We want a cordless tracked robot that cleans private pools up to 120 m²: the floor, the walls and the waterline. Owners are tired of floating cables and of cleaners that only do the floor. A charge should last 3 hours on the floor at 10 m a minute or better. It works down to 2.5 m, IP68, in chlorinated water from 0 to 45 °C, and lies in the sun in between. Nothing in the water may run above 30 V DC. It charges on the poolside.

It should hold at least 2.5 litres of dirt, from leaves down to sand of 0.15 mm, and the owner must be able to empty it without turning the machine over. It has to fit a storage box of 550 x 440 x 300 mm and weigh no more than 13 kg dry. People will haul it out by one handle while it's still full of water, so allow 200 N there. A 12 mm test finger mustn't reach the pump's blades. The owner also needs a simple way to make it completely dead for storage and transport, one that can't be undone by a knocked button.

Plan on 20,000 a year. We're a plastics moulder with a hand assembly line. We have no two-shot presses, so each moulded piece is one material, and final assembly is done with hand tools. Anything sealed gets a leak test at 0.5 bar before it goes into the machine, so it has to be closed and testable on its own.

The designer's answer:

## What three hours and a vertical wall demand

Four load cases follow from the brief:

- **Depth:** 2.5 m of water is 25 kPa from outside. The leak test is harder: 0.05 MPa.
- **Lift:** 200 N up at the front edge of the machine.
- **Wall:** friction alone must carry the weight in water, so that weight has to be small.
- **Jam:** the motors' current limits set the highest torque.

Seven lithium-ion cells in series reach 29.4 V when full; eight would reach 33.6 V and break the 30 V limit. Two strings of 3.5 Ah cells give 25.2 V, 7 Ah and 176 Wh.

## Where pump, filter and motors go

| Question | Chosen | Loses | Why |
|---|---|---|---|
| Outlet | Straight up through the top | Rearward | Only an upward jet presses the robot on a wall |
| Sealed volume | One box behind the filter | Box under the filter | The box is 87 mm high with its lid; the suction duct would have to pass it |
| Track drive | Pinion in a ring gear | Motor on the wheel's axle | Its shaft and seals would carry the belt's 64 N, and need 2.9 N m instead of 0.8 |
| Brush drive | Gears from the front wheels | Own motor | One more wet shaft to seal, and about 0.6 kg |
| Filter access | Basket lifts out of the top | Tray in the belly | The owner would turn over 11.5 kg |

## Staying on the wall

Flat out, the pump should move about 18 m³/h, or 5 L/s. The outlet grille has some 22 cm² open, so the water leaves at 2.25 m/s and pushes back with 1,000 x 0.005 x 2.25 = 11 N.

The trimmed robot should weigh about 6 N in water. Holding still then needs a friction coefficient of 6/11 = 0.55, and climbing against about 2 N of drag needs 8/11 = 0.73, which wet rubber on smooth tile may not give. Four foam floats of about 1.3 L together lift 13 N; without them the robot would weigh about 19 N and slide down. Two of them sit high, and a 3 mm steel plate lies under the basket, so buoyancy acts about 4 mm above the mass. All this needs a pool test.

## Tracks, gears and brush

Each gearmotor gives 0.8 N m. Its 23-tooth pinion drives 92 teeth inside the rear wheel, so with 90% efficiency the wheel gets 0.8 x 4 x 0.9 = 2.9 N m. At the belt's 82 mm radius that is 35 N a side. Climbing takes 6 N of weight, about 2 N of drag and the brush's share, over both sides.

At 22 rpm the belt runs at 11.3 m/min. The motor turns at 88 rpm then, of its 110. The 182 mm suction slot passes over 120 m² in 58 minutes, so three hours allow three passes.

At twice rated torque a tooth of the pinion carries 93 N, or 93/(8 x 1.5 x 0.33) = 23 MPa, under half of acetal's yield of about 50 MPa at 45 °C. A jammed brush is worse: the front wheel's gear, 36 mm in radius, then puts 5,800/36 = 161 N on the 16-tooth brush gear, or 161/(8 x 1.5 x 0.3) = 45 MPa, and still 37 MPa at the lower current limit given below. That leaves too little for notches and fatigue, so the brush gears need wider teeth, still to be worked out. The pinion runs in its own bush and takes its torque through a loose hexagon, so a box that sits slightly out of line doesn't load the motor's shaft.

The belt is moulded 1.7% short and needs no tensioner. Its 32 N keep the return run taut up to a pull of 64 N. Pushing against a wall stays far below that, since the tracks slip first. A jammed brush can pull 71 N, so the return run may then go slack; the motors' current limit must come down from 1.2 A to 1.0 A, for 59 N.

The front wheel drives each brush half at 3:1 through an idler. The idler bridges the 61 mm between the axes and makes the brush turn the same way as the wheel. The fins' tips pass the robot at 350 mm/s while it moves at 190, so they sweep dirt back to the slot. The fins reach 5 mm below the tracks and fold at work.

## From slot to outlet

Water enters through the 182 x 21 mm slot, rises into the basket and leaves it through about 225 cm² of 100 µm mesh, at 0.22 m/s flat out. The basket holds about 200 x 127 x 118 mm less the inlet's mouth: 2.9 L. A silicone flap shuts the mouth when the pump stops. Two pairs of magnets hold the basket down with about 25 N, so it lifts out by hand; its floor then swings open.

The three-bladed impeller has a lead of 17 x 360/95 = 64 mm. At 2,800 rpm that would move 9 L/s without slip, so 5 is plausible. Its tips clear the guide ring by 0.8 to 1 mm. The outlet's slots are 5.2 mm wide, and the vanes at the pump's inlet stand about 8 mm apart.

## One box to keep dry

The box holds both gearmotors, battery and main board, and the pump motor stands in a tower of its lid. It can be shut and tested alone. A 3 mm O-ring lies in a groove 2.3 mm deep, a squeeze of 23%. A relief valve opens at 0.7 bar from inside; up to then the pressure lifts the lid with 0.07 x 230 x 146 = 2.4 kN, or 170 N on each of 14 screws. Each shaft passes two lip seals with grease between them.

A magnetic cap in the belly opens a reed switch through the box's floor, and the pack's protection board then cuts its output. That turns off the main board, all motor drivers and the charge switch. No button can undo that.

## The handle

Fingers reach through a 170 x 44 mm opening in the nose and hook under its front wall. That wall lies 78 mm ahead of the nose's row of six screws. Two more screws, 50 mm ahead of that row, take 200 x 78/50 = 312 N, or 156 N each.

## Pieces and how they are made

| Pieces | Material | Process and what it asks |
|---|---|---|
| Chassis, nose, shell, covers, lid, brush cores | ASA, for sun | Injection moulded; 3 to 3.5 mm walls, draft, slides for side holes |
| Panel lens, side windows | PC, tinted dark; passes the lamps' light and infrared | Injection moulded |
| Wheels, gears | Acetal | Injection moulded; ring and front gears in one with their wheels |
| Wheel bearings, gear bushes | HDPE, unlike the acetal | Injection moulded |
| Motor box and lid | PBT-GF30, stiff, takes up little water | Injection moulded; motor pads milled square |
| Impeller | PA6-GF30 | Injection moulded; parting climbs along the blades |
| Basket and its floor | PP | Injection moulded; hinge holes drilled |
| Tracks, brush skins, drain flaps, duct seal | EPDM | Pressed separately, as there is no two-shot press |
| Floats | Closed-cell foam | Foamed in a shut mould |
| Brush axle; drive dogs | Stainless steel | Turned; sintered |

Motors, battery, seals, sensors, connectors, magnets and screws are bought.

## Leads, assembly and service

Six leads plug into M8 sockets in the box's lid. Five run in combs beside the filter bay to panel and sensors, the sixth back to the charging socket, and none crosses a moving joint.

The box is closed, tested and screwed into the chassis. Belly plates, brush, nose, side covers and shell follow, then gears and wheels. The tracks are stretched on by hand, and the filter and the magnetic cap go in last. Brush skins change without tools. The side covers' coloured sweeps prise off to show the screws.

## Check against the brief

| Target | Verdict |
|---|---|
| 550 x 440 x 300 mm | Met: 495 x 395 x 265 on its tracks; 267 high when it rests on unloaded fins |
| 13 kg dry | Met: 11.5 kg |
| 3 h on the floor | To be tested: 176 Wh/44 W = 4.0 h with a new pack and 3.2 h at 80% capacity, if the pool test confirms the 44 W. Flat out, 110 W leave 1.6 h. Cells of 2.6 Ah have the same size and cost less, but their 131 Wh would give 3.0 h new, with no reserve for ageing |
| 10 m/min, 120 m² | Met: 11.3 m/min; one pass takes 58 minutes without overlap |
| Walls and waterline | Missed: needs friction of 0.55 to hold and 0.73 to climb, and more at the waterline, where what rises out of the water loses its lift. About 0.3 L more foam, placed so that buoyancy stays over the mass, must halve the weight to 3 N, for 3/11 = 0.27 and 5/11 = 0.45 with an empty basket; half a kilo of sand takes that back. The tracks then grip the floor less, and the brush's fins must be softer to fold under the smaller load. The foam's place and the fins' hardness have still to be worked out; the pool test must cover all three |
| 2.5 m, IP68 | To be tested; the shaft seals are the weak spot and will wear |
| 0 to 45 °C, sun, chlorine | To be tested, also with the black covers in the sun; the controller reads the pack's temperature. Chlorine slowly attacks acetal, so wheels and gears need an ageing test |
| 30 V | Met: 29.4 V |
| Charging on the poolside | Met: a socket in the tail, under a rubber cover |
| 2.5 L of dirt | Met: 2.9 L |
| 0.15 mm sand | Mesh met at 0.1 mm; the basket's floor seam to be tested |
| Emptied upright | Met: the basket lifts out of the top |
| 200 N at the handle | To be tested; 156 N on the worst screws |
| 12 mm finger | Met: 5.2 and about 8 mm gaps |
| Dead for storage | The pack's output is cut while the cap is in place, so motors and charging are off; turning off the drivers alone would leave the main board on the pack. Whether the cap's magnet holds through transport is to be tested |
| 0.5 bar, box on its own | The box closes on its own. The shaft seals' lips face the water and pressure from inside may lift them, so the 0.5 bar acts from outside, with the box in a chamber whose pressure must hold; the test itself is still to be proved |
| One material a piece, hand tools | Met in final assembly; meshes, sensor bezels, magnet seals and the flap's retainer are welded beforehand. 114 screws make it long |
| 20,000 a year | Moulding suits it. Whether the hand line keeps up isn't shown: 20,000 x 114 = 2.3 million screws a year, so its minutes per robot have to be worked out |

The model that follows still has the present foam, fins, brush gears and current limit. All four hold up its release; the test chamber must be ready before production starts.

design.py (build123d, millimetres) builds the pieces and their assembly, and ends with product, the parts list, where each made piece names the folder of its shop programs. Its other words: bodies: what moves as one, the first standing still; joins: how the copies of a body hold; joints: a tree, each at 0 in the pose drawn; after: joints that move first; holds_by: the pair that keeps a setting, or hand, or load; couples: gears, screws, belts and cables; rolls: how it runs on the floor; cables: drawn only; order: each copy with the way it comes from, and how far; show: about six seconds of the product at work; comes_out: pulls right out; along: threaded on before the wire is fixed; in_place: wound, tied or threaded where it sits; limbs: a latch, tab or flap that bends as part of its piece; yearly: how many are made in a year; spec: the ratings, loads, sizes and flows of such a product; turn: leaves its place by turning; drives: what moves each axis. Part 1 of 4:

FILE: design.py
"""Cordless tracked pool cleaner. x runs across it (+x is its left side), the nose points to -y, the origin lies on the floor between the axles.
Pieces of the body are built round that origin; pieces that turn are built round their axis, z, which points outboard."""

import math
from functools import cache

from build123d import *


UP, DOWN, LEFT, RIGHT, AHEAD, ASTERN = (0, 0, 1), (0, 0, -1), (1, 0, 0), (-1, 0, 0), (0, -1, 0), (0, 1, 0)
CUT, KEEP = Mode.SUBTRACT, Mode.INTERSECT
FAR = 400

# Moulding
DRAFT, FINE = 1, 0.6  # degrees: walls; ribs, bosses and seats
WALL, SKIN, THIN = 3.5, 3, 2  # frame pieces; covers; ribs and small pieces
SEAM = 0.3  # gap between covers
PRESS, SLIP, PLAY = 0.06, 0.2, 0.3  # on the diameter: pressed; bonded; running

# Thread-forming screws for plastics, ISO 7049: thread, length, head, pilot hole, clearance hole, boss
BIG, BIG_LONG, BIG_HEAD, BIG_PILOT, BIG_CLEAR, BIG_BOSS = 3.5, 13, 6.6, 2.8, 4.2, 7.4
SMALL, SMALL_LONG, SMALL_HEAD, SMALL_PILOT, SMALL_CLEAR, SMALL_BOSS = 2.9, 9.5, 5.5, 2.3, 3.5, 6.2
WELL = 7  # room for a small head and its driver
PEG = 3

# Running gear
AXLE_Y, AXLE_Z = 155, 87
TRACK_X, TRACK_W = 152, 40  # inner edge, width
WHEEL_R, BELT, BELT_EDGE = 79.5, 4.5, 3  # the belt is thinner beside the wheel covers, whose rims keep it on
# The belt, 75 Shore A, is moulded so much tighter than the wheels: 1.7% and 32 N, so that its return run stays taut to a pull of 64 N
TRACK_STRETCH = 3  # its inside is drawn as moulded, its outside as it lies on the wheels
GROOVES, STRAIGHT_TEETH = 40, 24  # round a wheel, along a straight run
TREAD_W, TREAD_BEVEL = 7.4, 7
TOOTH_W, TOOTH_H, TOOTH_FROM, TOOTH_TO = 5.6, 3, 21.5, 33
DRUM_FROM, DRUM_TO, DRUM_IN, DRUM_LIP = 1, 35, 76.5, 74.9  # the drum's bore round the gears, and under the grooves
WEB_Z = 17  # the wheel's web, from the track's inner edge
HUB_D, HUB_LONG, BEARING_D, STUB_D, STUB_BORE = 34, 30, 28, 24, 18
END_PLAY = 0.5
COLLAR_X = TRACK_X - THIN  # bearings and bushes seat here
WHEEL_TURN = 22
COVER_R, COVER_DOME_R, COVER_CROWN, COVER_EDGE, COVER_RING = 80.5, 71, 42.5, 38, 41.5
COVER_SEAT, COVER_SCREW, TRIM_PEG, TRIM_PEG_D = 33, (28, 11), (43, 27), 8
TRIM_T = 3
TRIM_CATCH, TRIM_STEP, TRIM_ROOT, TRIM_BARB = 30, 37, 9.6, 0.7  # the split pegs of the trim
TRIM_ARM = [(58.5, 22.5), (72, 41.35), (28.5, 45)]  # radius, angle
TRIM_HOLLOW = [(35, 11), (40, 28), (14, 26)]

# Gears
MODULE, BACKLASH, FACE = 1.5, 0.3, 8
RING_TEETH, PINION_TEETH = 92, 23
SUN_TEETH, IDLER_TEETH, BRUSH_TEETH = 48, 18, 16
WHEEL_ADDENDUM = 1.15  # modules: the wheels' teeth are long, since the track's pull draws them away from pinion and idler
WEB_GAP = 2  # between the gears and the wheel's web, which may rock 0.8 on its bearing
GEAR_Z = WEB_Z - FACE - WEB_GAP
SHANK_D, SHANK_BORE, BUSH_D, IDLER_PIN, IDLER_PIN_LONG, IDLER_PIN_HEAD = 17, 12.6, 21, 6, 22, (10, 2)
DOG_HEX, DOG_LONG, DOG_PLAY = 11, 10, 0.5  # the steel dog on the motor's shaft drives the pinion through a loose hexagon
SHOULDER_D, SHOULDER_LONG = 5, 4  # the screw that keeps the pinion on without clamping it
DRIVE_ANGLE = 30  # the pinion lies ahead of the rear axle, so far below level
DRIVE_CENTRES = MODULE * (RING_TEETH - PINION_TEETH) / 2
DRIVE_Y = AXLE_Y - DRIVE_CENTRES * math.cos(math.radians(DRIVE_ANGLE))
DRIVE_Z = AXLE_Z - DRIVE_CENTRES * math.sin(math.radians(DRIVE_ANGLE))

# Brush, along x from the middle
BRUSH_Y, BRUSH_Z, BRUSH_R = -200, 46, 51  # the soft fins reach 5 below the tracks
FINS, FIN_T, SLEEVE_R, BRUSH_RIM_R = 24, 1.6, 35, 36  # 45 Shore A: a fin folds under 0.8 N
BRUSH_FROM, BRUSH_TO, CORE_WEB = 3, 128, 112
CORE_R, BRUSH_SCREW_R, BRUSH_HEX, SKIN_STRETCH = 32, 23, 14, 0.02
TAB_ZS, TAB_W, TAB_T, TAB_BARB, SKIN_SEAM = (23, 48, 73, 98), 14, 2.2, 1, 1  # the tabs that lock the skin in slits of the core
BRUSH_TOOTH = {1: 2, -1: 2}  # the tooth by which each brush gear is put in
ROD_D, ROD_HALF, ROD_THREAD, ROD_THREAD_DEEP = 10, 134, 4, 12  # the brush axle
ROD_TAP_DRILL, ROD_DRILLED, ROD_CHAMFER, SUPPORT_T = 3.3, 15.5, 0.5, 4
ROD_PIN, ROD_PIN_LONG, SUPPORT_R = 3, 20, 11  # a cross pin in a slot of the support keeps the axle from turning

# Chassis
SIDE_X, SIDE_IN = 139, 134.6  # side walls: outside; inside at the floor
BELLY_Z, FLOOR_Z, FLANGE_Z = 18, 25, 146
FRONT_Y, FRONT_TOP = -139, 137.5
CHINE_Y, KNEE_Z, TAIL_Y, TAIL_Z = 193, 48, 213, 46  # the belly turns up to the tail
FLANGE_W, SHELL_SCREW_X, SHELL_SCREW_YS = 8, 143, (-52, 0, 88, 181)
NOSE_SCREWS = [(s * x, -131) for x in (40, 80, 120) for s in (1, -1)]
HANDLE_SCREW_Y = -181  # two more hold the nose down beside the handle
CHIMNEY_D = 11.4
POCKET_W, POCKET_L, POCKET_TOP = 21, 15, 101  # takes the brush support
SIDE_RIBS = (-100, -82, -28, 12, 34, 70)
RAIL_Y, RAIL_X, RAIL_TOP, GUIDE_PITCH, SEAT_TOP = -91, 106.8, 96, 14, 68  # the basket's ribs lie against a rail and drop into a short seat

# Body
BODY_X, BODY_R, DECK_Z = 151, 80.5, 161
RIM_X, DECK_FRONT = 135.5, -212  # the deck lies between two rims
NOSE_Y = -123  # the nose meets the shell
HANDLE_W, HANDLE_FROM, HANDLE_TO, HANDLE_DEEP, HANDLE_EDGE = 170, -209, -165, 130, 2
BAY_X = 112  # half the opening for the basket
BROW_Z, BROW_X = 87, 129  # the nose's edge over the brush
EYE_X, EYE_Z, EYE_W, EYE_H, EYE_BACK = 107, 121, 33, 19, -212
PORT_X, PORT_Z, PORT_D, PORT_THREAD = 88, 78, 46, 32
TETHER_AT, PULL_EYE, PULL_EYE_Z, PULL_T = (-20, 16), 5.5, 11, 5  # the port cover's tether and pull ring
NOTCH_W, NOTCH_H = 96, 4
PANEL_Y, PANEL_W, PANEL_L = -151.5, 190, 14
TRAY_Y, TRAY_L, TRAY_Z, PANEL_BOARD_Z, PANEL_SCREW_X, PANEL_PEG_X = -149, 24, 147, 150.5, 104, 88

# Hump. A ring: front, rear, half width, fullness in front and behind, narrowing of the rear, height in front, amidships and behind.
WIDEST_Y = 20
SKIRT = [(-143, 229, 133, 7, 8, 0.26, 162.4, 162.4, 116),
         (-142.5, 216, 128, 2.7, 8, 0.2, 165, 166.5, 150),
         (-142, 184, 119, 2.5, 7, 0.06, 168, 182, 180),
         (-141.5, 154, 106, 2.7, 2.6, 0, 174, 208, 204),
         (-141, 152, 102, 2.75, 2.35, 0, 185.5, 230, 234)]
FOOT, FOOT_Z = (-144, 232, 134, 7, 8, 0.26), 90
CREASE = (-131.5, 142, 83, 2.9, 2.35, 0)
CROWN_Z, CROWN_Y, FRONT_FALL, REAR_FALL = 263, 55, 60, 8
LID_SEAM = ((24, 161), (55, 260))  # y, z: between lid and hump
CAP_SEAM = ((45, 231), (152, 243))  # between hump and outlet cover
CAP_SCREWS = [(s * x, y) for x, y in ((58, 74), (45, 114)) for s in (1, -1)]
GRIP_W, GRIP_Y = 94, 31
CREST = [(-125, 233.5), (-100, 245.5), (-72, 254.5), (-40, 260.5), (-5, 263.2), (GRIP_Y, 263.5)]  # top of the fin
CREST_W, FIN_FOOT, FIN_FRONT, STRIP_T = 12.6, 18, -119.5, 1.5
STRIP_PEGS = (-108, -52, 4)
PUMP_Y, OUTLET_D, RING_HOLE = 106, 64, 69.2

# Side covers, as y, z
COVER_X, COVER_H, ARCH_R, SWEEP_T = 190, 157, 82.5, 1.8
SWEEP_TOP = [(-6, 165.5), (11, 161), (40, 141), (70, 117), (86, 98)]
SWEEP_UNDER = [(-6, 119.5), (9, 116), (26, 103), (52, 67), (72, 29)]
SWEEP_FRONT, SWEEP_TAIL, SCOOP_FRONT, SCOOP_DEEP = -110, (118, 9.5), (-100, 14), 6
SIDE_EYE, WINDOW_W, WINDOW_H = (-42, 127.5), 31, 16
SIDE_SCREWS = [(-70, 136), (22, 134), (57, 88)]
SWEEP_PEGS, SWEEP_PEG_D, SWEEP_CATCH, SWEEP_BARB = [(-88, 149), (-14, 149), (50, 120), (72, 48)], 6, 10, 0.7  # split pegs
GROMMET_D = 11  # this hole passes the side sensor's plug
SIDE_BOSS_X = 152

# Belly
BELLY_X, BELLY_SEAM = SIDE_IN - SEAM, -35
SLOT_Y, SLOT_W, SLOT_L = -89, 182, 21
DUCT_TOP, DUCT_PRESS = 34, 0.6  # a rubber sleeve on the duct presses its lip so far against the basket's floor
BLADE = [(0, -66), (43.5, -66), (87, -66), (130, -90)]  # joints of the guide strip
BLADE_T, BLADE_Z = 2.4, 4
PLATE_SCREWS = [(s * x, y) for x, y in ((100, -113), (25, -72.5)) for s in (1, -1)]
GRILLE_SCREWS = [(s * x, -16) for x in (45, 118) for s in (1, -1)]
TAIL_SCREWS, TAIL_SEAT = [(s * x, 200) for x in (55, 128) for s in (1, -1)], 38
GRILLE_W, GRILLE_FROM, GRILLE_TO, GRILLE_PITCH, GRILLE_BARS = 250, -8, 160, 5, (47, 82, 116)
GRILLE_PADS = [(s * 85, y) for y in (35, 132) for s in (1, -1)]
CAP_AT, CAP_D, BAIL_EYE, BAIL_EYE_Z, BAIL_T = (90, 82), 26, 10.5, 2, 2.8
FLAP_X, FLAP_W, FLAP_Y, FLAP_TOP, FLAP_PEG = 91.5, 61, 184, 42, (18, 177)
MAGNET_D, MAGNET_T, KEEPER_T = 12, 3, 1  # the cap's magnet, and the steel washer that it clings to

# Filter
BASKET_Z, BASKET_TOP = 39.5, DECK_Z - SKIN
BASKET_X, BASKET_FRONT, BASKET_REAR = (100, 104), (-110, -113), (12, 28)  # at the foot, at the top
DOOR_Z, MOUTH_TOP, HINGE_Y, HINGE_Z, HINGE_X = 37, 62, 18, 41, 76
HINGE_PIN, HINGE_W, KNUCKLE_W, KNUCKLE_PITCH, KNUCKLE_FOOT = 3, 32, 4.4, 4.8, 30.5
# Two pairs of magnets: those of the chassis stand lower, and so draw the basket down with 25 N
HOLD_D, HOLD_T, HOLD_DROP, HOLD_GAP, HOLD_CAP = 20, 5, 7, 3.3, (23, 1)
HOLDS = [(-117.7, 122, AHEAD), (22, 64, ASTERN)]  # y of the face, z and way outward of the basket's magnets
FLOOR_LIP, FLOOR_LIP_T, FLOOR_LIP_GAP = 5, 1.6, 0.15  # the floor's lip stands inside the walls
FLOOR_RIM, FLOOR_RIM_LEAD, FLOOR_RIM_SLOPE = 3.5, 0.5, 30  # its rim stands outside them, with a lead-in
# The thumb latch: a bar with a button hangs from the bracket on two leaves, and its ends catch under two lugs of the basket
BAR_W, BAR_H, BAR_T, BAR_Y, BAR_TOP, BUTTON = 60, 5, 2, -116.3, 145, (18, 13)
LEAF_X, LEAF_W, LEAF_T, BAR_GRIP, LUG_W, LUG_Y = 17, 8, 1.3, 1.2, 7, -121
HOOK_X, HOOK_W, HOOK_GRIP = 30, 12, 2  # two stiff hooks take the rim behind
MESH_T, MESH_FROM, MESH_TO = 0.3, 62, 146
LID_SCREWS = [(s * x, y) for x, y in ((42, -88), (64, -8)) for s in (1, -1)]
LID_BOSS = 17
CUP_SCREWS, CUP_Z = [(s * 58, 36) for s in (1, -1)], 248

# Motor box
BOX_X, BOX_FROM, BOX_TO, BOX_R = 110, 52, 188, 12  # inside, at the floor
BOX_Z, BOX_TOP, BOX_FLANGE = FLOOR_Z + WALL, 112, 4
BOX_SCREWS = [(x, y) for x in (-96, -48, 0, 48, 96) for y in (BOX_FROM - 11, BOX_TO + 11)] + [(s * (BOX_X + 11), y) for y in (74, 160) for s in (1, -1)]
BOX_FEET = [(s * 102, y) for y in (62, 178) for s in (1, -1)]
CORD, CORD_SQUEEZE = 3, 0.7
MOTOR_X, MOTOR_D, MOTOR_HEAD, MOTOR_CAN, MOTOR_PCD = BOX_X - 0.2, 42, 40, 42, 35
SHAFT_D, SHAFT_FLAT, SHAFT_TIP_X, PILOT_D, PILOT_H, MOTOR_SEAT = 8, 7, 134, 20, 2.5, 4.8
PAD_STOCK, PAD_FOOT = 0.7, DRIVE_Z - MOTOR_D / 2 - 1  # the motors' pads are milled square from here up
SEAL_D, SEAL_W, SEAL_SEAT = 22, 5, 2.7  # two rotary shaft seals 8 x 22 x 5 stand on a shoulder, with grease between their lips
SEAL_HUB = SEAL_SEAT + 2 * SEAL_W + 0.3
PUMP_D, PUMP_LONG, PUMP_Z, PUMP_TIP_Z = 56, 70, 183, 226
IMPELLER_Z, IMPELLER_RISE, BLADE_SWEEP, IMPELLER_HUB, TIP_GAP = 213, 17, 95, 17, 0.8
RING_Z, RING_TOP, RING_POST_R = 205, 252, 46
LID_RIB_X, LID_RIB_T, LID_RIB_H, LID_RIB_END, LID_RIB_SLOPE = 52, 2.4, 25, 6.8, 45  # two deep ribs carry the pump's tower, so that the water's pressure doesn't tilt it
BOARD_Z, BOARD_W, BOARD_FROM, BOARD_TO, BOARD_T = 86, 180, 56, 145, 1.6
BOARD_SCREWS = [(s * 84, y) for y in (62, 139) for s in (1, -1)]
BATTERY, BATTERY_Y, BATTERY_PAD, PAD_T = (134, 39, 71.5), 167, (94, 27, 3), 12
PROBE_AT, REED, REED_AT = (-84, 166), (23, 8, 6), (CAP_AT[0] - 9, CAP_AT[1])  # the reed lies off the magnet's axis, where 11 mT run along it
VALVE_AT = (84, 166)
DESICCANT, DESICCANT_AT = (50, 24, 7), (-40, 66)
PLUGS = {"battery": (-28, 139), "charger": (68, 139), "pump motor": (0, 111), "pump Hall": (17, 126), "left motor": (56, 111),
         "left Hall": (73, 126), "right motor": (-56, 111), "right Hall": (-39, 126),
         "left side": (84, 102), "right side": (-84, 102), "left eye": (84, 76), "right eye": (-84, 76),
         "panel": (-66, 64), "water": (-84, 116), "thermistor": (-40, 140)}  # on the main board
SOCKETS = {name: PLUGS[name] for name in ("left eye", "right eye", "left side", "right side", "panel", "charger")}  # in the lid, each over its plug on the board
SOCKET_HIGH, PLUG_FROM, PLUG_TO = 13, 6, 38  # above the lid
LID_HOLES = [*SOCKETS.values(), PROBE_AT, VALVE_AT]
DRIVER_Y, MOTOR_LEAD_Y, MOTOR_LEAD_Z = 126, 89, 75  # the drive motors' leads run out under the board, and come up round its edge
PANEL_BOARD, PANEL_HOLES, PANEL_LEAD = (2 * PANEL_PEG_X + 10, TRAY_L - 5.5), [(s * PANEL_PEG_X, 5) for s in (1, -1)], (-62, 5.5)
PANEL_LEAD_Y, KEY_XS = TRAY_Y + PANEL_LEAD[1], (-64, -32, 0, 32, 64)
SENSOR_W, SENSOR_H, SENSOR_DEEP = 26, 12, 14
LEAD_D, LEAD_X, LEAD_ZS, COMB_YS = 3.5, 130, (138, 141.6, 145.2), (-75, 18)  # the leads of side sensor, eye and panel lie in combs beside the filter bay

# Trim: under water the robot weighs 6 N, and its buoyancy acts 4 above its mass, within 1 of plumb.
# Floats of closed-cell foam: width, length, height, and where the foot lies
LID_FLOAT = (108, 86, 66, (0, -20, DECK_Z))
SIDE_FLOAT = (112, 82, 33, (SIDE_X + FLANGE_W, -8, 75))
TAIL_FLOAT = (101, 36, 52, (0, 173, BOX_TOP + WALL))
KEEL, KEEL_T, KEEL_Y, KEEL_SCREW_X = (220, 38, 3), 3, -22, 80  # the trim weight under the basket


def lean(length, angle=FINE):
    """What a drafted face gains over that length."""
    return length * math.tan(math.radians(angle))


def boss(d, at, length, way=UP, angle=FINE):
    """A drafted round, d across at its root, that narrows along way."""
    return Solid.make_cone(d / 2, d / 2 - lean(length, angle), length, Plane(at, z_dir=way))


def pin(d, at, length, way=UP):
    return Solid.make_cylinder(d / 2, length, Plane(at, z_dir=way))


def peg(hole, at, length, way=UP, fit=-SLIP):
    """A pin with a lead-in, so much larger than that hole."""
    r = (hole + fit) / 2
    return turned([(0, 0), (r, 0), (r, length - 0.5), (r - 0.4, length), (0, length)]).moved(Location(Plane(at, z_dir=way)))


def pilot(d, at, length, way=UP):
    """The cored hole for a thread-forming screw, d across half way down."""
    return boss(d + lean(length), at, length, way)


def brick(x0, x1, y0, y1, z0, z1):
    return Solid.make_box(abs(x1 - x0), abs(y1 - y0), abs(z1 - z0), Plane((min(x0, x1), min(y0, y1), min(z0, z1))))


def pad(w, l, r, at, length, way=UP, angle=FINE, across=None):
    """A drafted block, w by l at its root with corners of r, that narrows along way. w lies along x, or along y if way does."""
    with BuildPart() as block:
        with BuildSketch(Plane(at, x_dir=across or (ASTERN if way[0] else LEFT), z_dir=way)):
            RectangleRounded(w, l, r) if r else Rectangle(w, l)
        extrude(amount=length, taper=angle)
    return block.solid()


def bar(outline, x0, x1):
    """An outline in y, z drawn from x0 to x1."""
    return Solid.extrude(Face(Wire.make_polygon([(x0, y, z) for y, z in outline])), (x1 - x0, 0, 0))


def turned(outline):
    """An outline in radius, z revolved about z."""
    return Solid.revolve(Face(Wire.make_polygon([(r, 0, z) for r, z in outline])), 360, Axis.Z)


def polar(r, angle):
    return r * math.cos(math.radians(angle)), r * math.sin(math.radians(angle))


def round_about(shape, count, start=0):
    return [shape.rotate(Axis.Z, start + k * 360 / count) for k in range(count)]


def both_sides(*shapes):
    return [*shapes, *(s.mirror(Plane.YZ) for s in shapes)]


def along(line, u):
    """The second value of a straight line through two points, at the first value u."""
    (u0, v0), (u1, v1) = line
    return v0 + (v1 - v0) * (u - u0) / (u1 - u0)


# ---------------------------------------------------------------- the skin


def roof(x, y):
    """Height of the crown of lid and outlet cover."""
    fall = FRONT_FALL * ((CROWN_Y - y) / 185) ** 3 if y < CROWN_Y else REAR_FALL * ((y - CROWN_Y) / 100) ** 2.4
    return CROWN_Z - fall - (4 + 3.5 * math.tanh((y - 65) / 30) + 3 * min(y / 130, 0) ** 2) * (x / 80) ** 2


def ring(front, rear, half, full_front, full_rear, narrowing, *heights, count=64):
    """Points round the hump, from the middle of its rear. Without heights they lie on the roof."""
    points, ys = [], (front, WIDEST_Y, rear)
    for k in range(count):
        c, s = polar(1, k * 360 / count)
        n = full_rear if c > 0 else full_front
        r = (abs(c) ** n + abs(s) ** n) ** (-1 / n)
        x = -half * r * s * (1 - narrowing * max(r * c, 0) ** 2)
        y = WIDEST_Y + r * c * (rear - WIDEST_Y if c > 0 else WIDEST_Y - front)
        z = sum(h * math.prod((y - b) / (a - b) for b in ys if b != a) for a, h in zip(ys, heights)) if heights else roof(x, y)
        points.append(Vector(x, y, z))
    return points


def blend(rings, t):
    """The ring at t on the Bezier surface that these rings steer."""
    while len(rings) > 1:
        rings = [[p + (q - p) * t for p, q in zip(a, b)] for a, b in zip(rings, rings[1:])]
    return rings[0]


def cheek(brim, crease, t):
    """Between brim and crease: a shelf and an upright visor in front, a round shoulder behind."""
    points = []
    for p, q in zip(brim, crease):
        front, rear = min(max((-p.Y - 20) / 80, 0), 1), min(max((p.Y + 20) / 100, 0), 1)
        front, rear = (3 - 2 * front) * front**2, (3 - 2 * rear) * rear**2
        inward = t + front * (0.25 * math.sin(math.pi * t) + 0.03 * math.sin(2 * math.pi * t)) - (0.04 + 0.2 * rear) * (1 - front) * math.sin(math.pi * t)
        upward = t + 0.1 * rear * math.sin(math.pi * t)
        points.append(Vector(p.X + (q.X - p.X) * inward, p.Y + (q.Y - p.Y) * inward, p.Z + (q.Z - p.Z) * upward))
    return points


@cache
def hump(inset=0.0):
    """Filter lid, hump and outlet cover as one solid, or the room so far inside them."""
    skirt, crease, foot = [ring(*r) for r in SKIRT], ring(*CREASE), ring(*FOOT)
    bands = [[[Vector(p.X, p.Y, FOOT_Z) for p in foot], skirt[0]],
             [blend(skirt, k / 10) for k in range(11)],
             [cheek(skirt[-1], crease, k / 8) for k in range(9)],
             [[Vector(x := p.X * f, y := p.Y * f, roof(x, y) if f > 0.1 else roof(0, 0)) for p in crease]
              for f in (1, 0.88, 0.76, 0.64, 0.52, 0.4, 0.28, 0.16, 0.05)]]
    rings = [bands[0][0], *(r for band in bands for r in band[1:])]
    normals = [[(low[(i + 1) % len(low)] - low[i - 1]).cross(high[i] - low[i]).normalized() for i in range(len(low))] for low, high in zip(rings, rings[1:])]
    wires = []
    for k, points in enumerate(rings):
        moved = []
        for i, p in enumerate(points):  # the way inward is eased over each crease
            near = [normals[min(max(k + j, 0), len(normals) - 1)][i] for j in range(-3, 3)]
            way = sum((n * weight for n, weight in zip(near, (1, 2, 3, 3, 2, 1))), Vector())
            out = Vector(near[0].X, near[0].Y, 0) if k == 0 else Vector(UP) if k == len(normals) else way * 2 / way.dot(near[2] + near[3])
            moved.append(p - out * inset)
        wires.append(Wire([Edge.make_spline(moved, periodic=True, parameters=list(range(len(moved) + 1)))]))
    faces, first = [Face(wires[0]), Face(wires[-1])], 0
    for band in bands:
        faces += Shell.make_loft(wires[first:first + len(band)]).faces()
        first += len(band) - 1
    return Solid(Shell(faces)).fix()


def tail_y(z):
    return TAIL_Y + lean(120 - z, DRAFT)


def behind_tail(inset=0.0):
    return bar([(tail_y(0) - inset, 0), (FAR, 0), (FAR, FAR), (tail_y(FAR) - inset, FAR)], -FAR, FAR)


def behind_seam(gap=0.0):
    (y0, z0), (y1, z1) = LID_SEAM
    return bar([(along(((z0, y0), (z1, y1)), 0) + gap, 0), (FAR, 0), (FAR, FAR), (along(((z0, y0), (z1, y1)), FAR) + gap, FAR)], -FAR, FAR)


def above_cap_seam(gap=0.0):
    return bar([(-FAR, along(CAP_SEAM, -FAR) + gap), (FAR, along(CAP_SEAM, FAR) + gap), (FAR, FAR), (-FAR, FAR)], -FAR, FAR)


@cache
def hull(inset=0.0):
    """Nose, deck and tail between the tracks as one solid, or the room so far inside them."""
    deck, shoulder = DECK_Z - inset, 120
    with BuildPart() as hollow:  # the deck lies lower than the rims beside the tracks
        with BuildSketch(Plane.YZ):
            with BuildLine():
                dip = TangentArc((-152, deck), (-222 + inset / 2, 135 - inset), tangent=(-1, 0))
                Line((-152, deck), (168, deck))
                fall = TangentArc((168, deck), (tail_y(shoulder) - inset, shoulder), tangent=(1, 0))
                Polyline(fall @ 1, (tail_y(0) - inset, 0), (FAR, 0), (FAR, 200), ((dip @ 1).X, 200), dip @ 1)
            make_face()
        extrude(amount=BODY_X, both=True)
        for z, flare in ((-1, -0.5), (FLANGE_Z - 8, 0.4), (DECK_Z - 1 - inset * 0.4, 0.6), (DECK_Z + 9 - inset * 0.4, 8)):
            with BuildSketch(Plane((0, (FAR + DECK_FRONT) / 2, z))):
                RectangleRounded(2 * (RIM_X + flare + inset), FAR - DECK_FRONT + 2 * (flare + inset), 24 + flare + inset)
        loft(ruled=True, mode=KEEP)
    with BuildPart() as body:
        with BuildSketch(Plane.YZ):
            with Locations((0, AXLE_Z)):
                SlotCenterToCenter(2 * AXLE_Y, 2 * (BODY_R - inset))
        extrude(amount=BODY_X, both=True)
        add(pad(2 * (BODY_X - inset + lean(BROW_Z - 1)), 2 * FAR, 0, (0, 0, 0), 200), mode=KEEP)
        add(hollow.part, mode=CUT)
    return body.solid()


def beside_chassis():
    """Where the chassis' side walls stand, under the rims."""
    return both_sides(brick(0, FAR, -FAR + 1, FAR - 1, 0, FLANGE_Z) - between_walls(SLIP))


def crest(drop=0.0):
    return [(y, z - drop) for y, z in CREST]


@cache
def fin(inset=0.0):
    """The fin on the filter lid, with hollow flanks, or the room inside it."""
    front = CREST[0][0]
    with BuildPart() as part:
        for y, top in [(front - 3, CREST[0][1] - 1.5), *CREST[1:-1], (GRIP_Y + 3, CREST[-1][1])]:
            base = roof(0, y) - 1.2 - inset * 1.3
            neck, foot, top = CREST_W / 2 - inset, FIN_FOOT - inset, top + 1
            with BuildSketch(Plane.XZ.offset(-y)):
                with BuildLine():
                    for s in (1, -1):
                        Bezier((s * neck, top), (s * (neck + 1), base + (top - base) * 0.25), (s * foot, base))
                    Line((neck, top), (-neck, top))
                    Polyline((foot, base), (foot, base - 8), (-foot, base - 8), (-foot, base))
                make_face()
        loft()
        with BuildSketch(Plane.YZ):
            with BuildLine():
                top = Spline(*crest(inset))
                toe = (FIN_FRONT + inset * 0.8, 195)
                Polyline(top @ 1, (GRIP_Y, toe[1]), toe, (toe[0], 219))
                TangentArc((toe[0], 219), top @ 0, tangent=(0, 1))
            make_face()
        extrude(amount=2 * FIN_FOOT, both=True, mode=KEEP)
        if inset:
            add(pad(FAR, 2 * (GRIP_Y - FIN_FRONT - 1.6), 0, (0, GRIP_Y, 190), 100), mode=KEEP)
    return part.solid()


# ---------------------------------------------------------------- covers cut from the skin


def hanging(places, z, top, d=SMALL_BOSS):
    """Screw bosses that hang from a cover down to z, d across there."""
    return [boss(d + 2 * lean(top - z), (x, y, top), top - z, DOWN) for x, y in places]


def rim_screws(*ys):
    return [(s * SHELL_SCREW_X, y) for y in ys for s in (1, -1)]


def rim_bosses(*ys):
    """Screw bosses under the rims, each tied to both walls by a rib."""
    top, foot = DECK_Z + 5, FLANGE_Z + WALL
    ties = [pad(14, 5.6, 0, (x + math.copysign(2, x), y, top), top - foot - 0.5, DOWN) for x, y in rim_screws(*ys)]
    return hanging(rim_screws(*ys), foot, top, BIG_BOSS - 0.4) + ties


def rim_pilots(*ys):
    return [pilot(BIG_PILOT, (x, y, FLANGE_Z + WALL), AXLE_Z + math.sqrt(BODY_R**2 - max(abs(y) - AXLE_Y, 0) ** 2) - THIN - FLANGE_Z - WALL)
            for x, y in rim_screws(*ys)]


def handle_well(inset=0.0):
    top = AXLE_Z + BODY_R + 2
    return pad(HANDLE_W + 2 * inset, HANDLE_TO - HANDLE_FROM + 2 * inset, 14 + inset, (0, (HANDLE_FROM + HANDLE_TO) / 2, top),
               top - HANDLE_DEEP + (0 if inset else 1), DOWN, DRAFT)


def eye_holes(deep=-214):
    return [pad(EYE_W, EYE_H, 4, (s * EYE_X, -240, EYE_Z), deep + 240, ASTERN) for s in (1, -1)]


def wheel_arch():
    return bar([(-227, 0), (-227, BROW_Z), (-220, 118), (-197, FLANGE_Z), (FAR, FLANGE_Z), (FAR, 0)], SIDE_X + FLANGE_W, FAR)


def brow_corner():
    """Rounds the left corner of the opening over the brush."""
    with BuildPart() as corner:
        with BuildSketch(Plane.XZ.offset(AXLE_Y + BODY_R - SKIN)):
            with BuildLine():
                arc = RadiusArc((BROW_X - 3, BROW_Z), (BROW_X, BROW_Z - 3), 3)
                Polyline(arc @ 1, (BROW_X + 0.1, BROW_Z - 8), (SIDE_IN - 0.1, BROW_Z - 8), (SIDE_IN, BROW_Z), arc @ 0)
            make_face()
        extrude(amount=SKIN)
        add(pad(FAR, SKIN, 0, (0, SKIN / 2 - AXLE_Y - BODY_R, BROW_Z), 8, DOWN), mode=KEEP)
    return corner.solid()


def make_nose():
    with BuildPart() as room:
        add(hull(SKIN))
        add([handle_well(SKIN), *rim_bosses(HANDLE_SCREW_Y)], mode=CUT)
        add(hanging(NOSE_SCREWS, FRONT_TOP, DECK_Z, BIG_BOSS) + hanging([(s * PANEL_SCREW_X, TRAY_Y) for s in (1, -1)], TRAY_Z + SKIN, DECK_Z), mode=CUT)
        rib_y, top = NOSE_SCREWS[0][1] - 4.7, DECK_Z + 6  # this rib stands on the chassis' front wall, so that the pump can't draw past the filter
        rib = pad(2 * BODY_X, THIN + 0.2, 0, (0, rib_y, top), top - FRONT_TOP - SEAM, DOWN)
        add([pad(THIN, 4, 0, (x, rib_y + 1.5, DECK_Z), DECK_Z - FRONT_TOP - 1, DOWN) for x, _ in NOSE_SCREWS], mode=CUT)
        notches = [pad(LEAD_D + 0.9, 10, 0, (LEAD_X, rib_y, FRONT_TOP), LEAD_ZS[-1] + 2.2 - FRONT_TOP),
                   brick(SIDE_IN + 0.8, FAR, -FAR, FAR, 0, FLANGE_Z + WALL + SEAM)]
        add(rib.cut(*both_sides(*notches)), mode=CUT)
    with BuildPart() as nose:
        add(hull())
        add(handle_well(), mode=CUT)
        upper = nose.edges(Select.LAST).filter_by(lambda edge: min((edge @ 0).Z, (edge @ 1).Z) > HANDLE_DEEP + 5)
        fillet(upper.filter_by(lambda edge: edge.center().Y > HANDLE_FROM and abs(edge.center().X) < HANDLE_W / 2), HANDLE_EDGE)
        add(brick(-FAR, FAR, -FAR, NOSE_Y - SEAM / 2, BROW_Z, FAR), mode=KEEP)
        add(room.part, mode=CUT)
        add([*eye_holes(), *both_sides(wheel_arch())], mode=CUT)
        add(both_sides(brow_corner()))
        with BuildSketch(Plane((0, PANEL_Y, DECK_Z - 2 * SKIN))):  # window of the control panel
            RectangleRounded(PANEL_W, PANEL_L, 4)
        extrude(amount=4 * SKIN, mode=CUT)
        add([pilot(BIG_PILOT, (x, y, FRONT_TOP), DECK_Z - THIN - FRONT_TOP) for x, y in NOSE_SCREWS]
            + [pilot(SMALL_PILOT, (s * PANEL_SCREW_X, TRAY_Y, TRAY_Z), SMALL_LONG + 1) for s in (1, -1)], mode=CUT)
        add(rim_pilots(HANDLE_SCREW_Y), mode=CUT)
    return nose.part


def nose_drum(r):
    return pin(2 * r, (-BODY_X, -AXLE_Y, AXLE_Z), 2 * BODY_X, LEFT)


def eye_funnel():
    with BuildPart() as funnel:
        for y, less in ((-236, 2.4), (EYE_BACK, 9)):
            with BuildSketch(Plane.XZ.offset(-y)):
                with Locations((0, EYE_Z)):
                    RectangleRounded(EYE_W - less, EYE_H - less, 2.5)
        loft()
    return funnel.solid()


def sensor_pocket(floor, deep, way):
    more = 0.1 + 2 * lean(deep)
    return pad(SENSOR_W + more, SENSOR_H + more, 2, Vector(floor) - Vector(way) * deep, deep, way)


def make_sensor_bezel():
    with BuildPart() as rim:
        add(pad(EYE_W + 7, EYE_H + 7, 6.5, (0, -212, EYE_Z), 30, AHEAD, 2))
        add(nose_drum(BODY_R), mode=CUT)
    with BuildPart() as bezel:
        add(pad(EYE_W - 0.2, EYE_H - 0.2, 3.9, (0, -240, EYE_Z), 240 + EYE_BACK + 10, ASTERN))
        add(rim.part)
        add(nose_drum(BODY_R + 1.4), mode=KEEP)
        add([eye_funnel(), sensor_pocket((0, EYE_BACK, EYE_Z), 10, AHEAD)], mode=CUT)
    return bezel.part


@cache
def rear_hump(inset=0.0):
    return hump(inset).cut(behind_tail(inset), above_cap_seam(-inset)) & behind_seam(SEAM / 2)


def port_plane():
    """On the tail, z out of it."""
    return Plane((PORT_X, tail_y(PORT_Z), PORT_Z), x_dir=RIGHT, z_dir=(0, 1, lean(1, DRAFT)))


def tail_notch():
    return pad(NOTCH_W, 16, 0, (0, TAIL_Y, TAIL_Z), NOTCH_H, angle=5)


def cap_seats():
    return [(x, y, along(CAP_SEAM, y) - 0.5) for x, y in CAP_SCREWS]


def rim_ribs():
    """These stand on the chassis' flanges and walls, so that the pump can't draw past the filter there."""
    top, end = DECK_Z + 5, AXLE_Y + 36 + SEAM
    return both_sides(pad(THIN, FAR + 60, 0, (SIDE_X + 0.4, 0, top), top - FLANGE_Z - WALL - 0.1, DOWN),
                      pad(THIN, 30, 0, (SIDE_X + 0.4, end + 15, top), top - FLANGE_Z - 0.1, DOWN))


def make_upper_shell():
    seats = cap_seats()
    with BuildPart() as room:
        add([hull(SKIN), rear_hump(SKIN)])
        add(rim_bosses(*SHELL_SCREW_YS) + rim_ribs() + [boss(WELL + 4, (x, y, z), WALL, DOWN) for x, y, z in seats], mode=CUT)
    with BuildPart() as shell:
        add([hull(), rear_hump()])
        add(brick(-FAR, FAR, NOSE_Y + SEAM / 2, FAR, TAIL_Z, FAR), mode=KEEP)
        add(room.part, mode=CUT)
        add(beside_chassis(), mode=CUT)
        add(brick(-BAY_X, BAY_X, -FAR, BOX_FROM, FLANGE_Z, DECK_Z + 2), mode=CUT)  # filter bay
        add(tail_notch(), mode=CUT)
        add(pin(PORT_THREAD + 0.4, (PORT_X, TAIL_Y - 5, PORT_Z), 10, ASTERN), mode=CUT)
        add(pin(RING_HOLE, (0, PUMP_Y, CAP_SEAM[0][1]), 20), mode=CUT)
        add(rim_pilots(*SHELL_SCREW_YS), mode=CUT)
        add([pin(d, (x, y, z + dz), 6) for x, y, z in seats for d, dz in ((SMALL_CLEAR, -5), (SMALL_BOSS + 1, 0))], mode=CUT)
    return shell.part


def make_outlet_cover():
    seats = cap_seats()
    with BuildPart() as cover:
        add(hump())
        add(behind_seam(SEAM / 2), mode=KEEP)
        room = hump(SKIN) & behind_seam(SEAM / 2 + THIN)  # the front wall parts the outlet from the suction side
        add(room.cut(*(hanging([(x, y)], z, CROWN_Z)[0] for x, y, z in seats)), mode=CUT)
        add(above_cap_seam().fuse(*(pin(SMALL_BOSS + 0.8, seat, 3) for seat in seats)), mode=KEEP)
        with BuildSketch(Plane((0, PUMP_Y, RING_TOP))):  # grille
            for k in range(4):
                Circle(OUTLET_D / 2 - 7 * k)
                Circle(OUTLET_D / 2 - 7 * k - 5.2, mode=CUT)
            with PolarLocations(OUTLET_D / 4, 6, 30):
                Rectangle(OUTLET_D / 2 + 1, THIN, mode=CUT)
        extrude(amount=15, mode=CUT)
        add([pilot(SMALL_PILOT, seat, SMALL_LONG - 1) for seat in seats], mode=CUT)
    return cover.part


def lid_seats():
    return [(x, y, round(roof(x, y)) - LID_BOSS) for x, y in LID_SCREWS]


def crest_z(y):
    curve = Edge.make_spline([(0, *p) for p in CREST])
    return min((curve @ (k / 400) for k in range(401)), key=lambda p: abs(p.Y - y)).Z


def grip_notch():
    return pad(GRIP_W, 60, 7, (0, GRIP_Y + 30, CUP_Z), 30, angle=0)


def make_filter_lid():
    with BuildPart() as fence:  # round the finger room, down to the grip cup
        add(pad(GRIP_W + 5, 60, 6, (0, GRIP_Y + 13, CROWN_Z), CROWN_Z - CUP_Z, DOWN))
        add(pad(GRIP_W + 1.6, 56.6, 4.3, (0, GRIP_Y + 13, CUP_Z), CROWN_Z - CUP_Z + 1), mode=CUT)
    with BuildPart() as room:
        add([hump(SKIN), fin(THIN)])
        add([fence.part, *hanging(CUP_SCREWS, CUP_Z, CROWN_Z), *(hanging([(x, y)], z, CROWN_Z)[0] for x, y, z in lid_seats())], mode=CUT)
    with BuildPart() as lid:
        add([hump(), fin()])
        add([behind_seam(-SEAM / 2), brick(-FAR, FAR, -FAR, FAR, 0, DECK_Z)], mode=CUT)
        add(room.part, mode=CUT)
        add(grip_notch(), mode=CUT)
        add([pilot(SMALL_PILOT, seat, SMALL_LONG) for seat in lid_seats() + [(x, y, CUP_Z) for x, y in CUP_SCREWS]], mode=CUT)
        add([pin(PEG, (0, y, crest_z(y) - 5), 10) for y in STRIP_PEGS], mode=CUT)
    return lid.part


def make_top_strip():
    with BuildPart() as strip:
        with BuildSketch(Plane.YZ):
            with BuildLine():
                under, top = Spline(*crest()), Spline(*crest(-STRIP_T))
                Line(under @ 0, top @ 0)
                Line(under @ 1, top @ 1)
            make_face()
        extrude(amount=CREST_W / 2, both=True)
        add([peg(PEG, (0, y, crest_z(y) + STRIP_T), 3.5 + STRIP_T, DOWN).cut(bar([*crest(-1), (GRIP_Y, FAR), (CREST[0][0], FAR)], -PEG, PEG))
             for y in STRIP_PEGS])
    return strip.part


def grip_hollow(inset=0.0):
    with BuildPart() as hollow:
        for z, front, rear in ((CUP_Z - 10 - inset, GRIP_Y - 14.5, GRIP_Y + 13.5), (CUP_Z, GRIP_Y - 15, GRIP_Y + 17.6)):
            with BuildSketch(Plane((0, (front + rear) / 2, z))):
                RectangleRounded(GRIP_W + 1 + 2 * inset - 0.1 * (CUP_Z - z), rear - front + 2 * inset, 4 + inset)
        loft()
    return hollow.solid()


def make_grip_cup():
    with BuildPart() as cup:
        add(grip_hollow(THIN))
        with BuildSketch(Plane((0, CUP_SCREWS[0][1], CUP_Z))):
            SlotCenterToCenter(2 * CUP_SCREWS[0][0], 11)
        extrude(amount=-SKIN)
        add([grip_hollow(), *(pin(SMALL_CLEAR, (x, y, CUP_Z), SKIN, DOWN) for x, y in CUP_SCREWS)], mode=CUT)
    return cup.part


def tray_room():
    top = DECK_Z - SKIN - 0.4
    return pad(PANEL_W + 2, TRAY_L - 4, 3, (0, TRAY_Y, TRAY_Z), top - THIN - TRAY_Z) + pad(PANEL_W - 5, PANEL_L - 5, 2, (0, PANEL_Y, top - THIN), DECK_Z - top)


def tray_pegs():
    """The board lies on two shouldered pegs."""
    places = [(x, TRAY_Y + y) for x, y in PANEL_HOLES]
    return hanging(places, PANEL_BOARD_Z + BOARD_T, DECK_Z - SKIN - 1.4, 5) + [peg(3.2, (x, y, PANEL_BOARD_Z + WALL), WALL, DOWN) for x, y in places]


def make_panel_lens():
    top = DECK_Z - SKIN - 0.4
    with BuildPart() as lens:
        add(pad(PANEL_W + 6, TRAY_L, 5, (0, TRAY_Y, TRAY_Z), top - TRAY_Z))
        add(pad(PANEL_W - SEAM, PANEL_L - SEAM, 3.9, (0, PANEL_Y, top), DECK_Z - top))
        with BuildSketch(Plane((0, TRAY_Y, TRAY_Z))):
            SlotCenterToCenter(2 * PANEL_SCREW_X, 10)
        extrude(amount=SKIN)
        add([tray_room(), *(pin(SMALL_CLEAR, (s * PANEL_SCREW_X, TRAY_Y, TRAY_Z), SKIN) for s in (1, -1))], mode=CUT)
        add(tray_pegs())
    return lens.part


def make_port_cover():
    """Round the port's axis; its tether ends in a peg."""
    with BuildPart() as cover:
        add(pad(26.8, 12.6, 3, (0, 0, 1), 6, DOWN, 0))
        add(pad(36, 16, 3, (0, 0, 1), 4, angle=0))
        with BuildSketch(Plane.XZ):  # pull ring
            with Locations((0, 8)):
                Circle(14)
            with Locations((0, PULL_EYE_Z)):
                Circle(PULL_EYE, mode=CUT)
            with Locations((0, -6)):
                Rectangle(40, 20, mode=CUT)
        extrude(amount=PULL_T / 2, both=True)
        with BuildSketch(Plane.XY.offset(WALL)):
            SlotCenterPoint((TETHER_AT[0] + 4.5, TETHER_AT[1] - 4.5), TETHER_AT, 7)
        extrude(amount=THIN)
        add(pin(PEG + 0.2, (*TETHER_AT, WALL), 2.2, DOWN))
    return cover.part

# ---------------------------------------------------------------- chassis and belly


def idler_place():
    """y, z of the idler between the front wheel's gear and the brush gear."""
    dy, dz = BRUSH_Y + AXLE_Y, BRUSH_Z - AXLE_Z
    a, b, c = MODULE * (SUN_TEETH + IDLER_TEETH) / 2, MODULE * (IDLER_TEETH + BRUSH_TEETH) / 2, math.hypot(dy, dz)
    y, z = polar(a, math.degrees(math.atan2(dz, dy) - math.acos((a * a + c * c - b * b) / (2 * a * c))))
    return y - AXLE_Y, z + AXLE_Z


def chine(inset, z):
    """y at height z of the slope between belly and tail, so far inside it."""
    line = (BELLY_Z, CHINE_Y), (TAIL_Z, tail_y(TAIL_Z) - 0.6)
    return along(line, z) - inset * math.hypot(1, along(line, 1) - along(line, 0))


def tub(inset, half):
    floor, lip = FLOOR_Z + inset, TAIL_Z + 9
    knee, front, taper = (chine(WALL + inset, KNEE_Z + inset / 3), KNEE_Z + inset / 3), FRONT_Y + inset * 1.25, -1 if inset else 1
    return bar([(front, floor), (chine(WALL + inset, floor), floor), knee, (knee[0] - taper * lean(10), lip), (BOX_TO, lip),
                (BOX_TO, FRONT_TOP), (front + taper * lean(FRONT_TOP - floor), FRONT_TOP)], -half, half)


def under_floor():
    """All that lies between the side walls under the chassis' floor."""
    knee = chine(WALL, KNEE_Z)
    below = bar([(-FAR, -60), (FAR, -60), (FAR, KNEE_Z), (knee, KNEE_Z), (chine(WALL, FLOOR_Z), FLOOR_Z), (-FAR, FLOOR_Z)], -FAR, FAR)
    return below & pad(2 * (SIDE_IN + lean(KNEE_Z + 85)), 3 * FAR, 0, (0, 0, -60), 120)


def between_walls(gap=0.0):
    """All that lies between the chassis' side walls, so far clear of them."""
    edge = [(SIDE_IN - gap + lean(z - FLOOR_Z), z) for z in (-FAR, FAR)]
    return Solid.extrude(Face(Wire.make_polygon([(x, -FAR, z) for x, z in edge] + [(-x, -FAR, z) for x, z in edge[::-1]])), (0, 2 * FAR, 0))


def side_wall():
    """The left wall with its cheeks, flange, stub axles and bosses."""
    def outline(r, x):
        with BuildSketch(Plane.YZ.offset(x)) as sketch:
            with Locations((0, AXLE_Z)):
                SlotCenterToCenter(2 * AXLE_Y, 2 * r)
            with Locations((0, BELLY_Z + BODY_R - r)):
                Rectangle(2 * FAR, 40, align=(Align.CENTER, Align.MAX), mode=CUT)
        return sketch.sketch

    root, out = SIDE_X - 1, COLLAR_X - SIDE_X + 1
    with BuildPart() as wall:
        extrude(outline(BODY_R, SIDE_IN - 1), BODY_X - SIDE_IN + 1, taper=FINE)
        extrude(outline(BODY_R - SKIN, BODY_X), -(BODY_X - SIDE_X), taper=FINE, mode=CUT)
        add([brick(SIDE_X, FAR, -62, CHINE_Y - 6, 0, AXLE_Z), brick(0, FAR, -FAR, FAR, FLANGE_Z, FAR)], mode=CUT)
        add(brick(0, FAR, -FAR, -AXLE_Y, BROW_Z, FAR) - pin(2 * (BODY_R - SKIN - 0.5), (0, -AXLE_Y, AXLE_Z), SIDE_X, LEFT), mode=CUT)  # under the nose
        with BuildSketch(Plane.YZ.offset(SIDE_IN - 1)):
            with Locations((0, FLANGE_Z - lean(SHELL_SCREW_X - SIDE_IN + 1))):
                Rectangle(2 * (AXLE_Y + 36), 2 * WALL, align=(Align.CENTER, Align.MIN))
            with Locations(*((y, FLANGE_Z + 1) for y in SIDE_RIBS)):
                Rectangle(SKIN - 0.4, FLANGE_Z - FLOOR_Z - 8, align=(Align.CENTER, Align.MAX))
        extrude(amount=SIDE_X + FLANGE_W - SIDE_IN + 1, taper=FINE)
        add(brick(0, FAR, -FAR, FAR, FLANGE_Z + WALL, FAR), mode=CUT)
        add(pad(8, 20, 0, (FAR, HANDLE_SCREW_Y, BELLY_Z), FAR - SIDE_X, RIGHT, 0), mode=CUT)  # a driver passes the rim here
        for y in (HANDLE_SCREW_Y, *SHELL_SCREW_YS):
            add([pin(BIG_CLEAR, (SHELL_SCREW_X, y, FLANGE_Z - 1), 5), brick(SHELL_SCREW_X, FAR, y - BIG_CLEAR / 2, y + BIG_CLEAR / 2, FLANGE_Z - 1, FAR)], mode=CUT)
        for s in (1, -1):
            hub = Vector(root, s * AXLE_Y, AXLE_Z)
            add(boss(STUB_D + 2 * lean(out), hub, TRACK_X + HUB_LONG + END_PLAY - root, LEFT))
            add([pad(THIN + 0.4, 26, 0, hub + Vector(0, *polar(STUB_D / 2 + 12, a)), out, LEFT, across=(0, *polar(1, a + 90)))
                 for a in (90, 270, 90 + s * 60, 90 + s * 120)])
            add(boss(STUB_BORE + 0.8, (FAR / 2, s * AXLE_Y, AXLE_Z), FAR / 2 - SIDE_X, RIGHT), mode=CUT)
            add(boss(BIG_BOSS + 0.6, hub, TRACK_X - root, LEFT))
            add([pad(6, THIN + 0.3, 0, hub + Vector(0, k * 7.3, 0), TRACK_X + 1.8 - root, LEFT) for k in (1, -1)])  # keys for the end cap
            add(pilot(BIG_PILOT, (TRACK_X, s * AXLE_Y, AXLE_Z), TRACK_X - SIDE_IN, RIGHT), mode=CUT)
        seats = [(DRIVE_Y, DRIVE_Z, BUSH_D, BUSH_D + 5.5, COLLAR_X), (BRUSH_Y, BRUSH_Z, BUSH_D, BUSH_D + 5.5, COLLAR_X),
                 (*idler_place(), IDLER_PIN - PRESS, IDLER_PIN + 7.4, TRACK_X + GEAR_Z - END_PLAY),
                 *((y, z, BIG_PILOT, BIG_BOSS + 0.4, SIDE_BOSS_X) for y, z in SIDE_SCREWS)]
        add([boss(d, (root, y, z), end - root, LEFT) for y, z, _, d, end in seats])
        idler = Vector(root, *idler_place())
        add([pad(THIN + 0.4, 11, 0, idler + Vector(0, *polar(10.5, a)), out, LEFT, across=(0, *polar(1, a + 90))) for a in (5, 95, 185, 275)])
        add([{BUSH_D: boss, BIG_PILOT: pilot}.get(bore, pin)(bore, (end, y, z), end - SIDE_IN + 1, RIGHT) for y, z, bore, _, end in seats], mode=CUT)
        add(pin(GROMMET_D, (0, *SIDE_EYE), FAR, LEFT), mode=CUT)
        add(between_walls(), mode=CUT)
        add(under_floor(), mode=CUT)
    return wall.solid()


def basket_rail():
    """A web that is tied to the side wall. Its two lips hold the basket only on its seat: lifted by its grip, it may tilt freely."""
    x, gap = RAIL_X - lean(MESH_FROM - FLOOR_Z), (GUIDE_PITCH + SKIN) / 2 + PLAY - lean(MESH_FROM - FLOOR_Z)
    lips = [pad(5, SKIN, 0, (x - 1.5, RAIL_Y + s * (gap + SKIN / 2), FLOOR_Z), SEAT_TOP - FLOOR_Z) for s in (1, -1)]
    funnel = [(RAIL_Y + s * (gap + out), z) for s, out, z in ((-1, 0, MESH_FROM + 1), (1, 0, MESH_FROM + 1), (1, THIN, SEAT_TOP), (-1, THIN, SEAT_TOP))]
    with BuildPart() as rail:
        add(lips)
        add(bar(funnel, 0, FAR), mode=CUT)
        with BuildSketch(Plane((x, RAIL_Y, FLOOR_Z))):
            Rectangle(SKIN + 0.2, 2 * (gap + SKIN), align=(Align.MIN, Align.CENTER))
            Rectangle(SIDE_X - RAIL_X - 1, SKIN + 0.2, align=(Align.MIN, Align.CENTER))
        extrude(amount=RAIL_TOP - FLOOR_Z, taper=FINE)
    return rail.solid()


def lead_comb(y):
    """A rib on the left wall, with a slot that holds the leads clear of the basket."""
    top = LEAD_ZS[-1] + 3
    rib = pad(15, 4.2, 0, (LEAD_X, y, FLOOR_Z), top - FLOOR_Z)
    return rib - pad(LEAD_D + 0.2, 10, 0, (LEAD_X, y, top), top - LEAD_ZS[0] + LEAD_D / 2, DOWN)


def support_pocket(inset=0.0):
    y = FRONT_Y + SKIN + POCKET_L / 2
    return pad(POCKET_W + 2 * inset, POCKET_L + 2 * inset - 0.4 * bool(inset), 1 + inset, (0, y, FLOOR_Z), POCKET_TOP + inset - FLOOR_Z)


def support_slot():
    return pad(SUPPORT_T + 1.4, 12, 0, (0, FRONT_Y, FLOOR_Z), BRUSH_Z + 16 - FLOOR_Z)


def magnet_places():
    """y, z of the middle of the chassis' two magnets."""
    return [(y + way[1] * (HOLD_GAP + HOLD_T / 2), z - HOLD_DROP) for y, z, way in HOLDS]


def magnet_pocket(k, wall=False):
    """The room in which the front (0) or rear (1) magnet is potted, on a rib; or the outside of its wall."""
    (y, z), foot = magnet_places()[k], (POCKET_TOP + SKIN, FLOOR_Z + WALL)[k]
    top = z + HOLD_D / 2 + THIN
    if wall:
        return pad(HOLD_D + 5.4, HOLD_T + 4, 1.5, (0, y, foot), top - foot)
    saddle = brick(-1, 1, y - HOLD_T, y + HOLD_T, 0, z - HOLD_D / 2 + 0.5) - pin(HOLD_D, (0, y - HOLD_T / 2, z), HOLD_T, ASTERN)
    return pad(HOLD_D + 1.2, HOLD_T + 1.2, 0, (0, y, top), top - foot, DOWN) - saddle


def box_pegs():
    """A round peg locates the motor box; a second, relieved along the line between the two, clocks it."""
    first, second = (Vector(x, y, FLOOR_Z) for x, y in BOARD_SCREWS[::3])
    return [peg(6, first, WALL + 4), peg(6, second, WALL + 4) & pad(THIN + 0.6, 8, 0, second, 10, across=second - first)]


def drain_windows():
    return [pad(FLAP_W - 12, chine(WALL, FLAP_TOP - 4) - chine(WALL, FLOOR_Z + 3), 2, (s * FLAP_X, chine(WALL, (FLAP_TOP + FLOOR_Z - 1) / 2), BELLY_Z),
                TAIL_Z - BELLY_Z, angle=0) for s in (1, -1)]


def floor_openings():
    return [pad(SLOT_W + 2 * THIN + 0.6, SLOT_L + 2 * THIN + 0.6, 7, (0, SLOT_Y, FLOOR_Z), WALL, angle=0),
            pad(140, 100, 12, (0, (BOX_FROM + BOX_TO) / 2, FLOOR_Z), WALL, angle=0)]


def belly_pilots():
    return [pilot(SMALL_PILOT, (x, y, z), 8) for places, z in ((PLATE_SCREWS + GRILLE_SCREWS, FLOOR_Z), (TAIL_SCREWS, TAIL_SEAT)) for x, y in places]


def make_chassis():
    floor, half = FLOOR_Z + WALL, SIDE_X - 1
    with BuildPart() as chassis:
        add(tub(0, half))
        add(tub(WALL, half).fuse(brick(-half, half, 0, chine(2 * WALL, TAIL_Z) - 2, TAIL_Z, FAR)), mode=CUT)
        add([boss(CHIMNEY_D + 2 * SKIN, (x, y, FLOOR_Z), FRONT_TOP - FLOOR_Z) for x, y in NOSE_SCREWS] + [support_pocket(SKIN)])
        add([pad(CHIMNEY_D + 2 * SKIN - 0.2, 8.4, 0, (x, y - 3.2, FLOOR_Z), FRONT_TOP - FLOOR_Z) for x, y in NOSE_SCREWS])  # each chimney meets the front wall square
        add([boss(SMALL_BOSS, (x, y, FLOOR_Z), 8) for x, y in PLATE_SCREWS + GRILLE_SCREWS])
        add([boss(d, (x, y, FLOOR_Z), top - FLOOR_Z) & tub(0, half) for x, y in TAIL_SCREWS
             for d, top in ((WELL + 8.4, TAIL_SEAT + SKIN), (SMALL_BOSS + 0.6, TAIL_SEAT + 8))])
        add([pad(2 * SIDE_IN + 2, THIN + 0.3, 0, (0, y, FLOOR_Z), WALL + 5) for y in (-45, 0)])  # ribs across the filter bay
        add(both_sides(side_wall(), basket_rail(), *map(lead_comb, COMB_YS)))
        add([magnet_pocket(0, wall=True), magnet_pocket(1, wall=True), *box_pegs()])
        add([magnet_pocket(0), magnet_pocket(1)], mode=CUT)
        add(pin(MAGNET_D + SLIP, (*CAP_AT, FLOOR_Z), KEEPER_T), mode=CUT)
        add([boss(CHIMNEY_D, (x, y, FLOOR_Z), FRONT_TOP - SKIN - FLOOR_Z) for x, y in NOSE_SCREWS] + [support_pocket()], mode=CUT)
        add(support_slot(), mode=CUT)
        add([boss(WELL + 4.4, (x, y, BELLY_Z), TAIL_SEAT - BELLY_Z) for x, y in TAIL_SCREWS] + floor_openings() + drain_windows(), mode=CUT)
        add([pin(BIG_CLEAR, (x, y, FLOOR_Z), FRONT_TOP) for x, y in NOSE_SCREWS + BOX_FEET], mode=CUT)
        add([boss(SMALL_BOSS, (s * KEEL_SCREW_X, KEEL_Y, FLOOR_Z), WALL - SEAM, DOWN) for s in (1, -1)])
        add(belly_pilots() + [pin(SMALL_PILOT, (s * KEEL_SCREW_X, KEEL_Y, floor), 2 * WALL, DOWN) for s in (1, -1)], mode=CUT)
    return chassis.part


def wells(places, top):
    """Cups for screw heads, from the belly up to the chassis: their outsides, then their insides."""
    return ([boss(WELL + 4, (x, y, BELLY_Z), top - BELLY_Z) for x, y in places],
            [cut for x, y in places for cut in (boss(WELL + 0.4, (x, y, BELLY_Z), top - SKIN - BELLY_Z), pin(SMALL_CLEAR, (x, y, BELLY_Z), top))])


def along_blade(t, z0, z1, behind=0.0, short=0.0):
    """Bars t thick along the six lengths of the guide strip, so far behind it and short of each joint."""
    bars = []
    for a, b in zip(BLADE, BLADE[1:]):
        run = Vector(b) - Vector(a)
        middle = (Vector(a) + Vector(b)) / 2 + Vector(UP).cross(run).normalized() * behind
        bars.append(pad(run.length - 2 * short, t, 0, (middle.X, middle.Y, z0), abs(z1 - z0), UP if z1 > z0 else DOWN, across=run))
    return both_sides(*bars)


def behind_blade(near, far, z0, z1):
    """A band that follows the guide strip, between two distances behind it."""
    line = [(-x, y) for x, y in BLADE[:1:-1]] + BLADE[2:]
    with BuildPart() as band:
        with BuildSketch(Plane.XY.offset(z0)):
            with BuildLine():
                Polyline(*[(x, y + near) for x, y in line], *[(x, y + far) for x, y in line[::-1]], close=True)
            make_face()
        extrude(amount=abs(z1 - z0), dir=(0, 0, z1 - z0), taper=FINE)
    return band.solid()


def suction_duct(inset, z0, z1):
    return pad(SLOT_W + 2 * inset, SLOT_L + 2 * inset, 5 + inset, (0, SLOT_Y, z0), z1 - z0)


def make_belly_plate():
    top, (cups, rooms) = BELLY_Z + WALL, wells(PLATE_SCREWS, FLOOR_Z)
    with BuildPart() as plate:
        with BuildSketch(Plane((0, (FRONT_Y + BELLY_SEAM - SEAM) / 2, BELLY_Z))):
            Rectangle(2 * BELLY_X, BELLY_SEAM - SEAM - FRONT_Y)
        extrude(amount=WALL, taper=FINE)
        add([pad(2 * BELLY_X - 0.2, THIN, 0, (0, y, top), FLOOR_Z - top) for y in (FRONT_Y + 1.1, BELLY_SEAM - 3)])
        add(pad(THIN, POCKET_L + WALL, 0, (0, FRONT_Y + POCKET_L / 2 + 2.5, top), FLOOR_Z - top))  # bears the brush support
        add(suction_duct(WALL, BELLY_Z, FLOOR_Z))  # this shoulder shuts the gap round the duct in the chassis' floor
        add([suction_duct(THIN, BELLY_Z, DUCT_TOP), behind_blade(1.7, 4.3, BELLY_Z, BELLY_Z - 7), *cups])
        add([suction_duct(0, BELLY_Z, DOOR_Z), *rooms, *along_blade(BLADE_T + 0.3, top, BELLY_Z, short=0.9)], mode=CUT)
        add([pin(WELL + 2, (x, y, BELLY_Z), WALL) for x, y in NOSE_SCREWS], mode=CUT)
    return plate.part


def duct_loft(*rows):
    """Through the slot's outline, so far outside it at each height."""
    with BuildPart() as part:
        for out, z in rows:
            with BuildSketch(Plane((0, SLOT_Y, z))):
                RectangleRounded(SLOT_W + 2 * out, SLOT_L + 2 * out, 5 + out)
        loft(ruled=True)
    return part.solid()
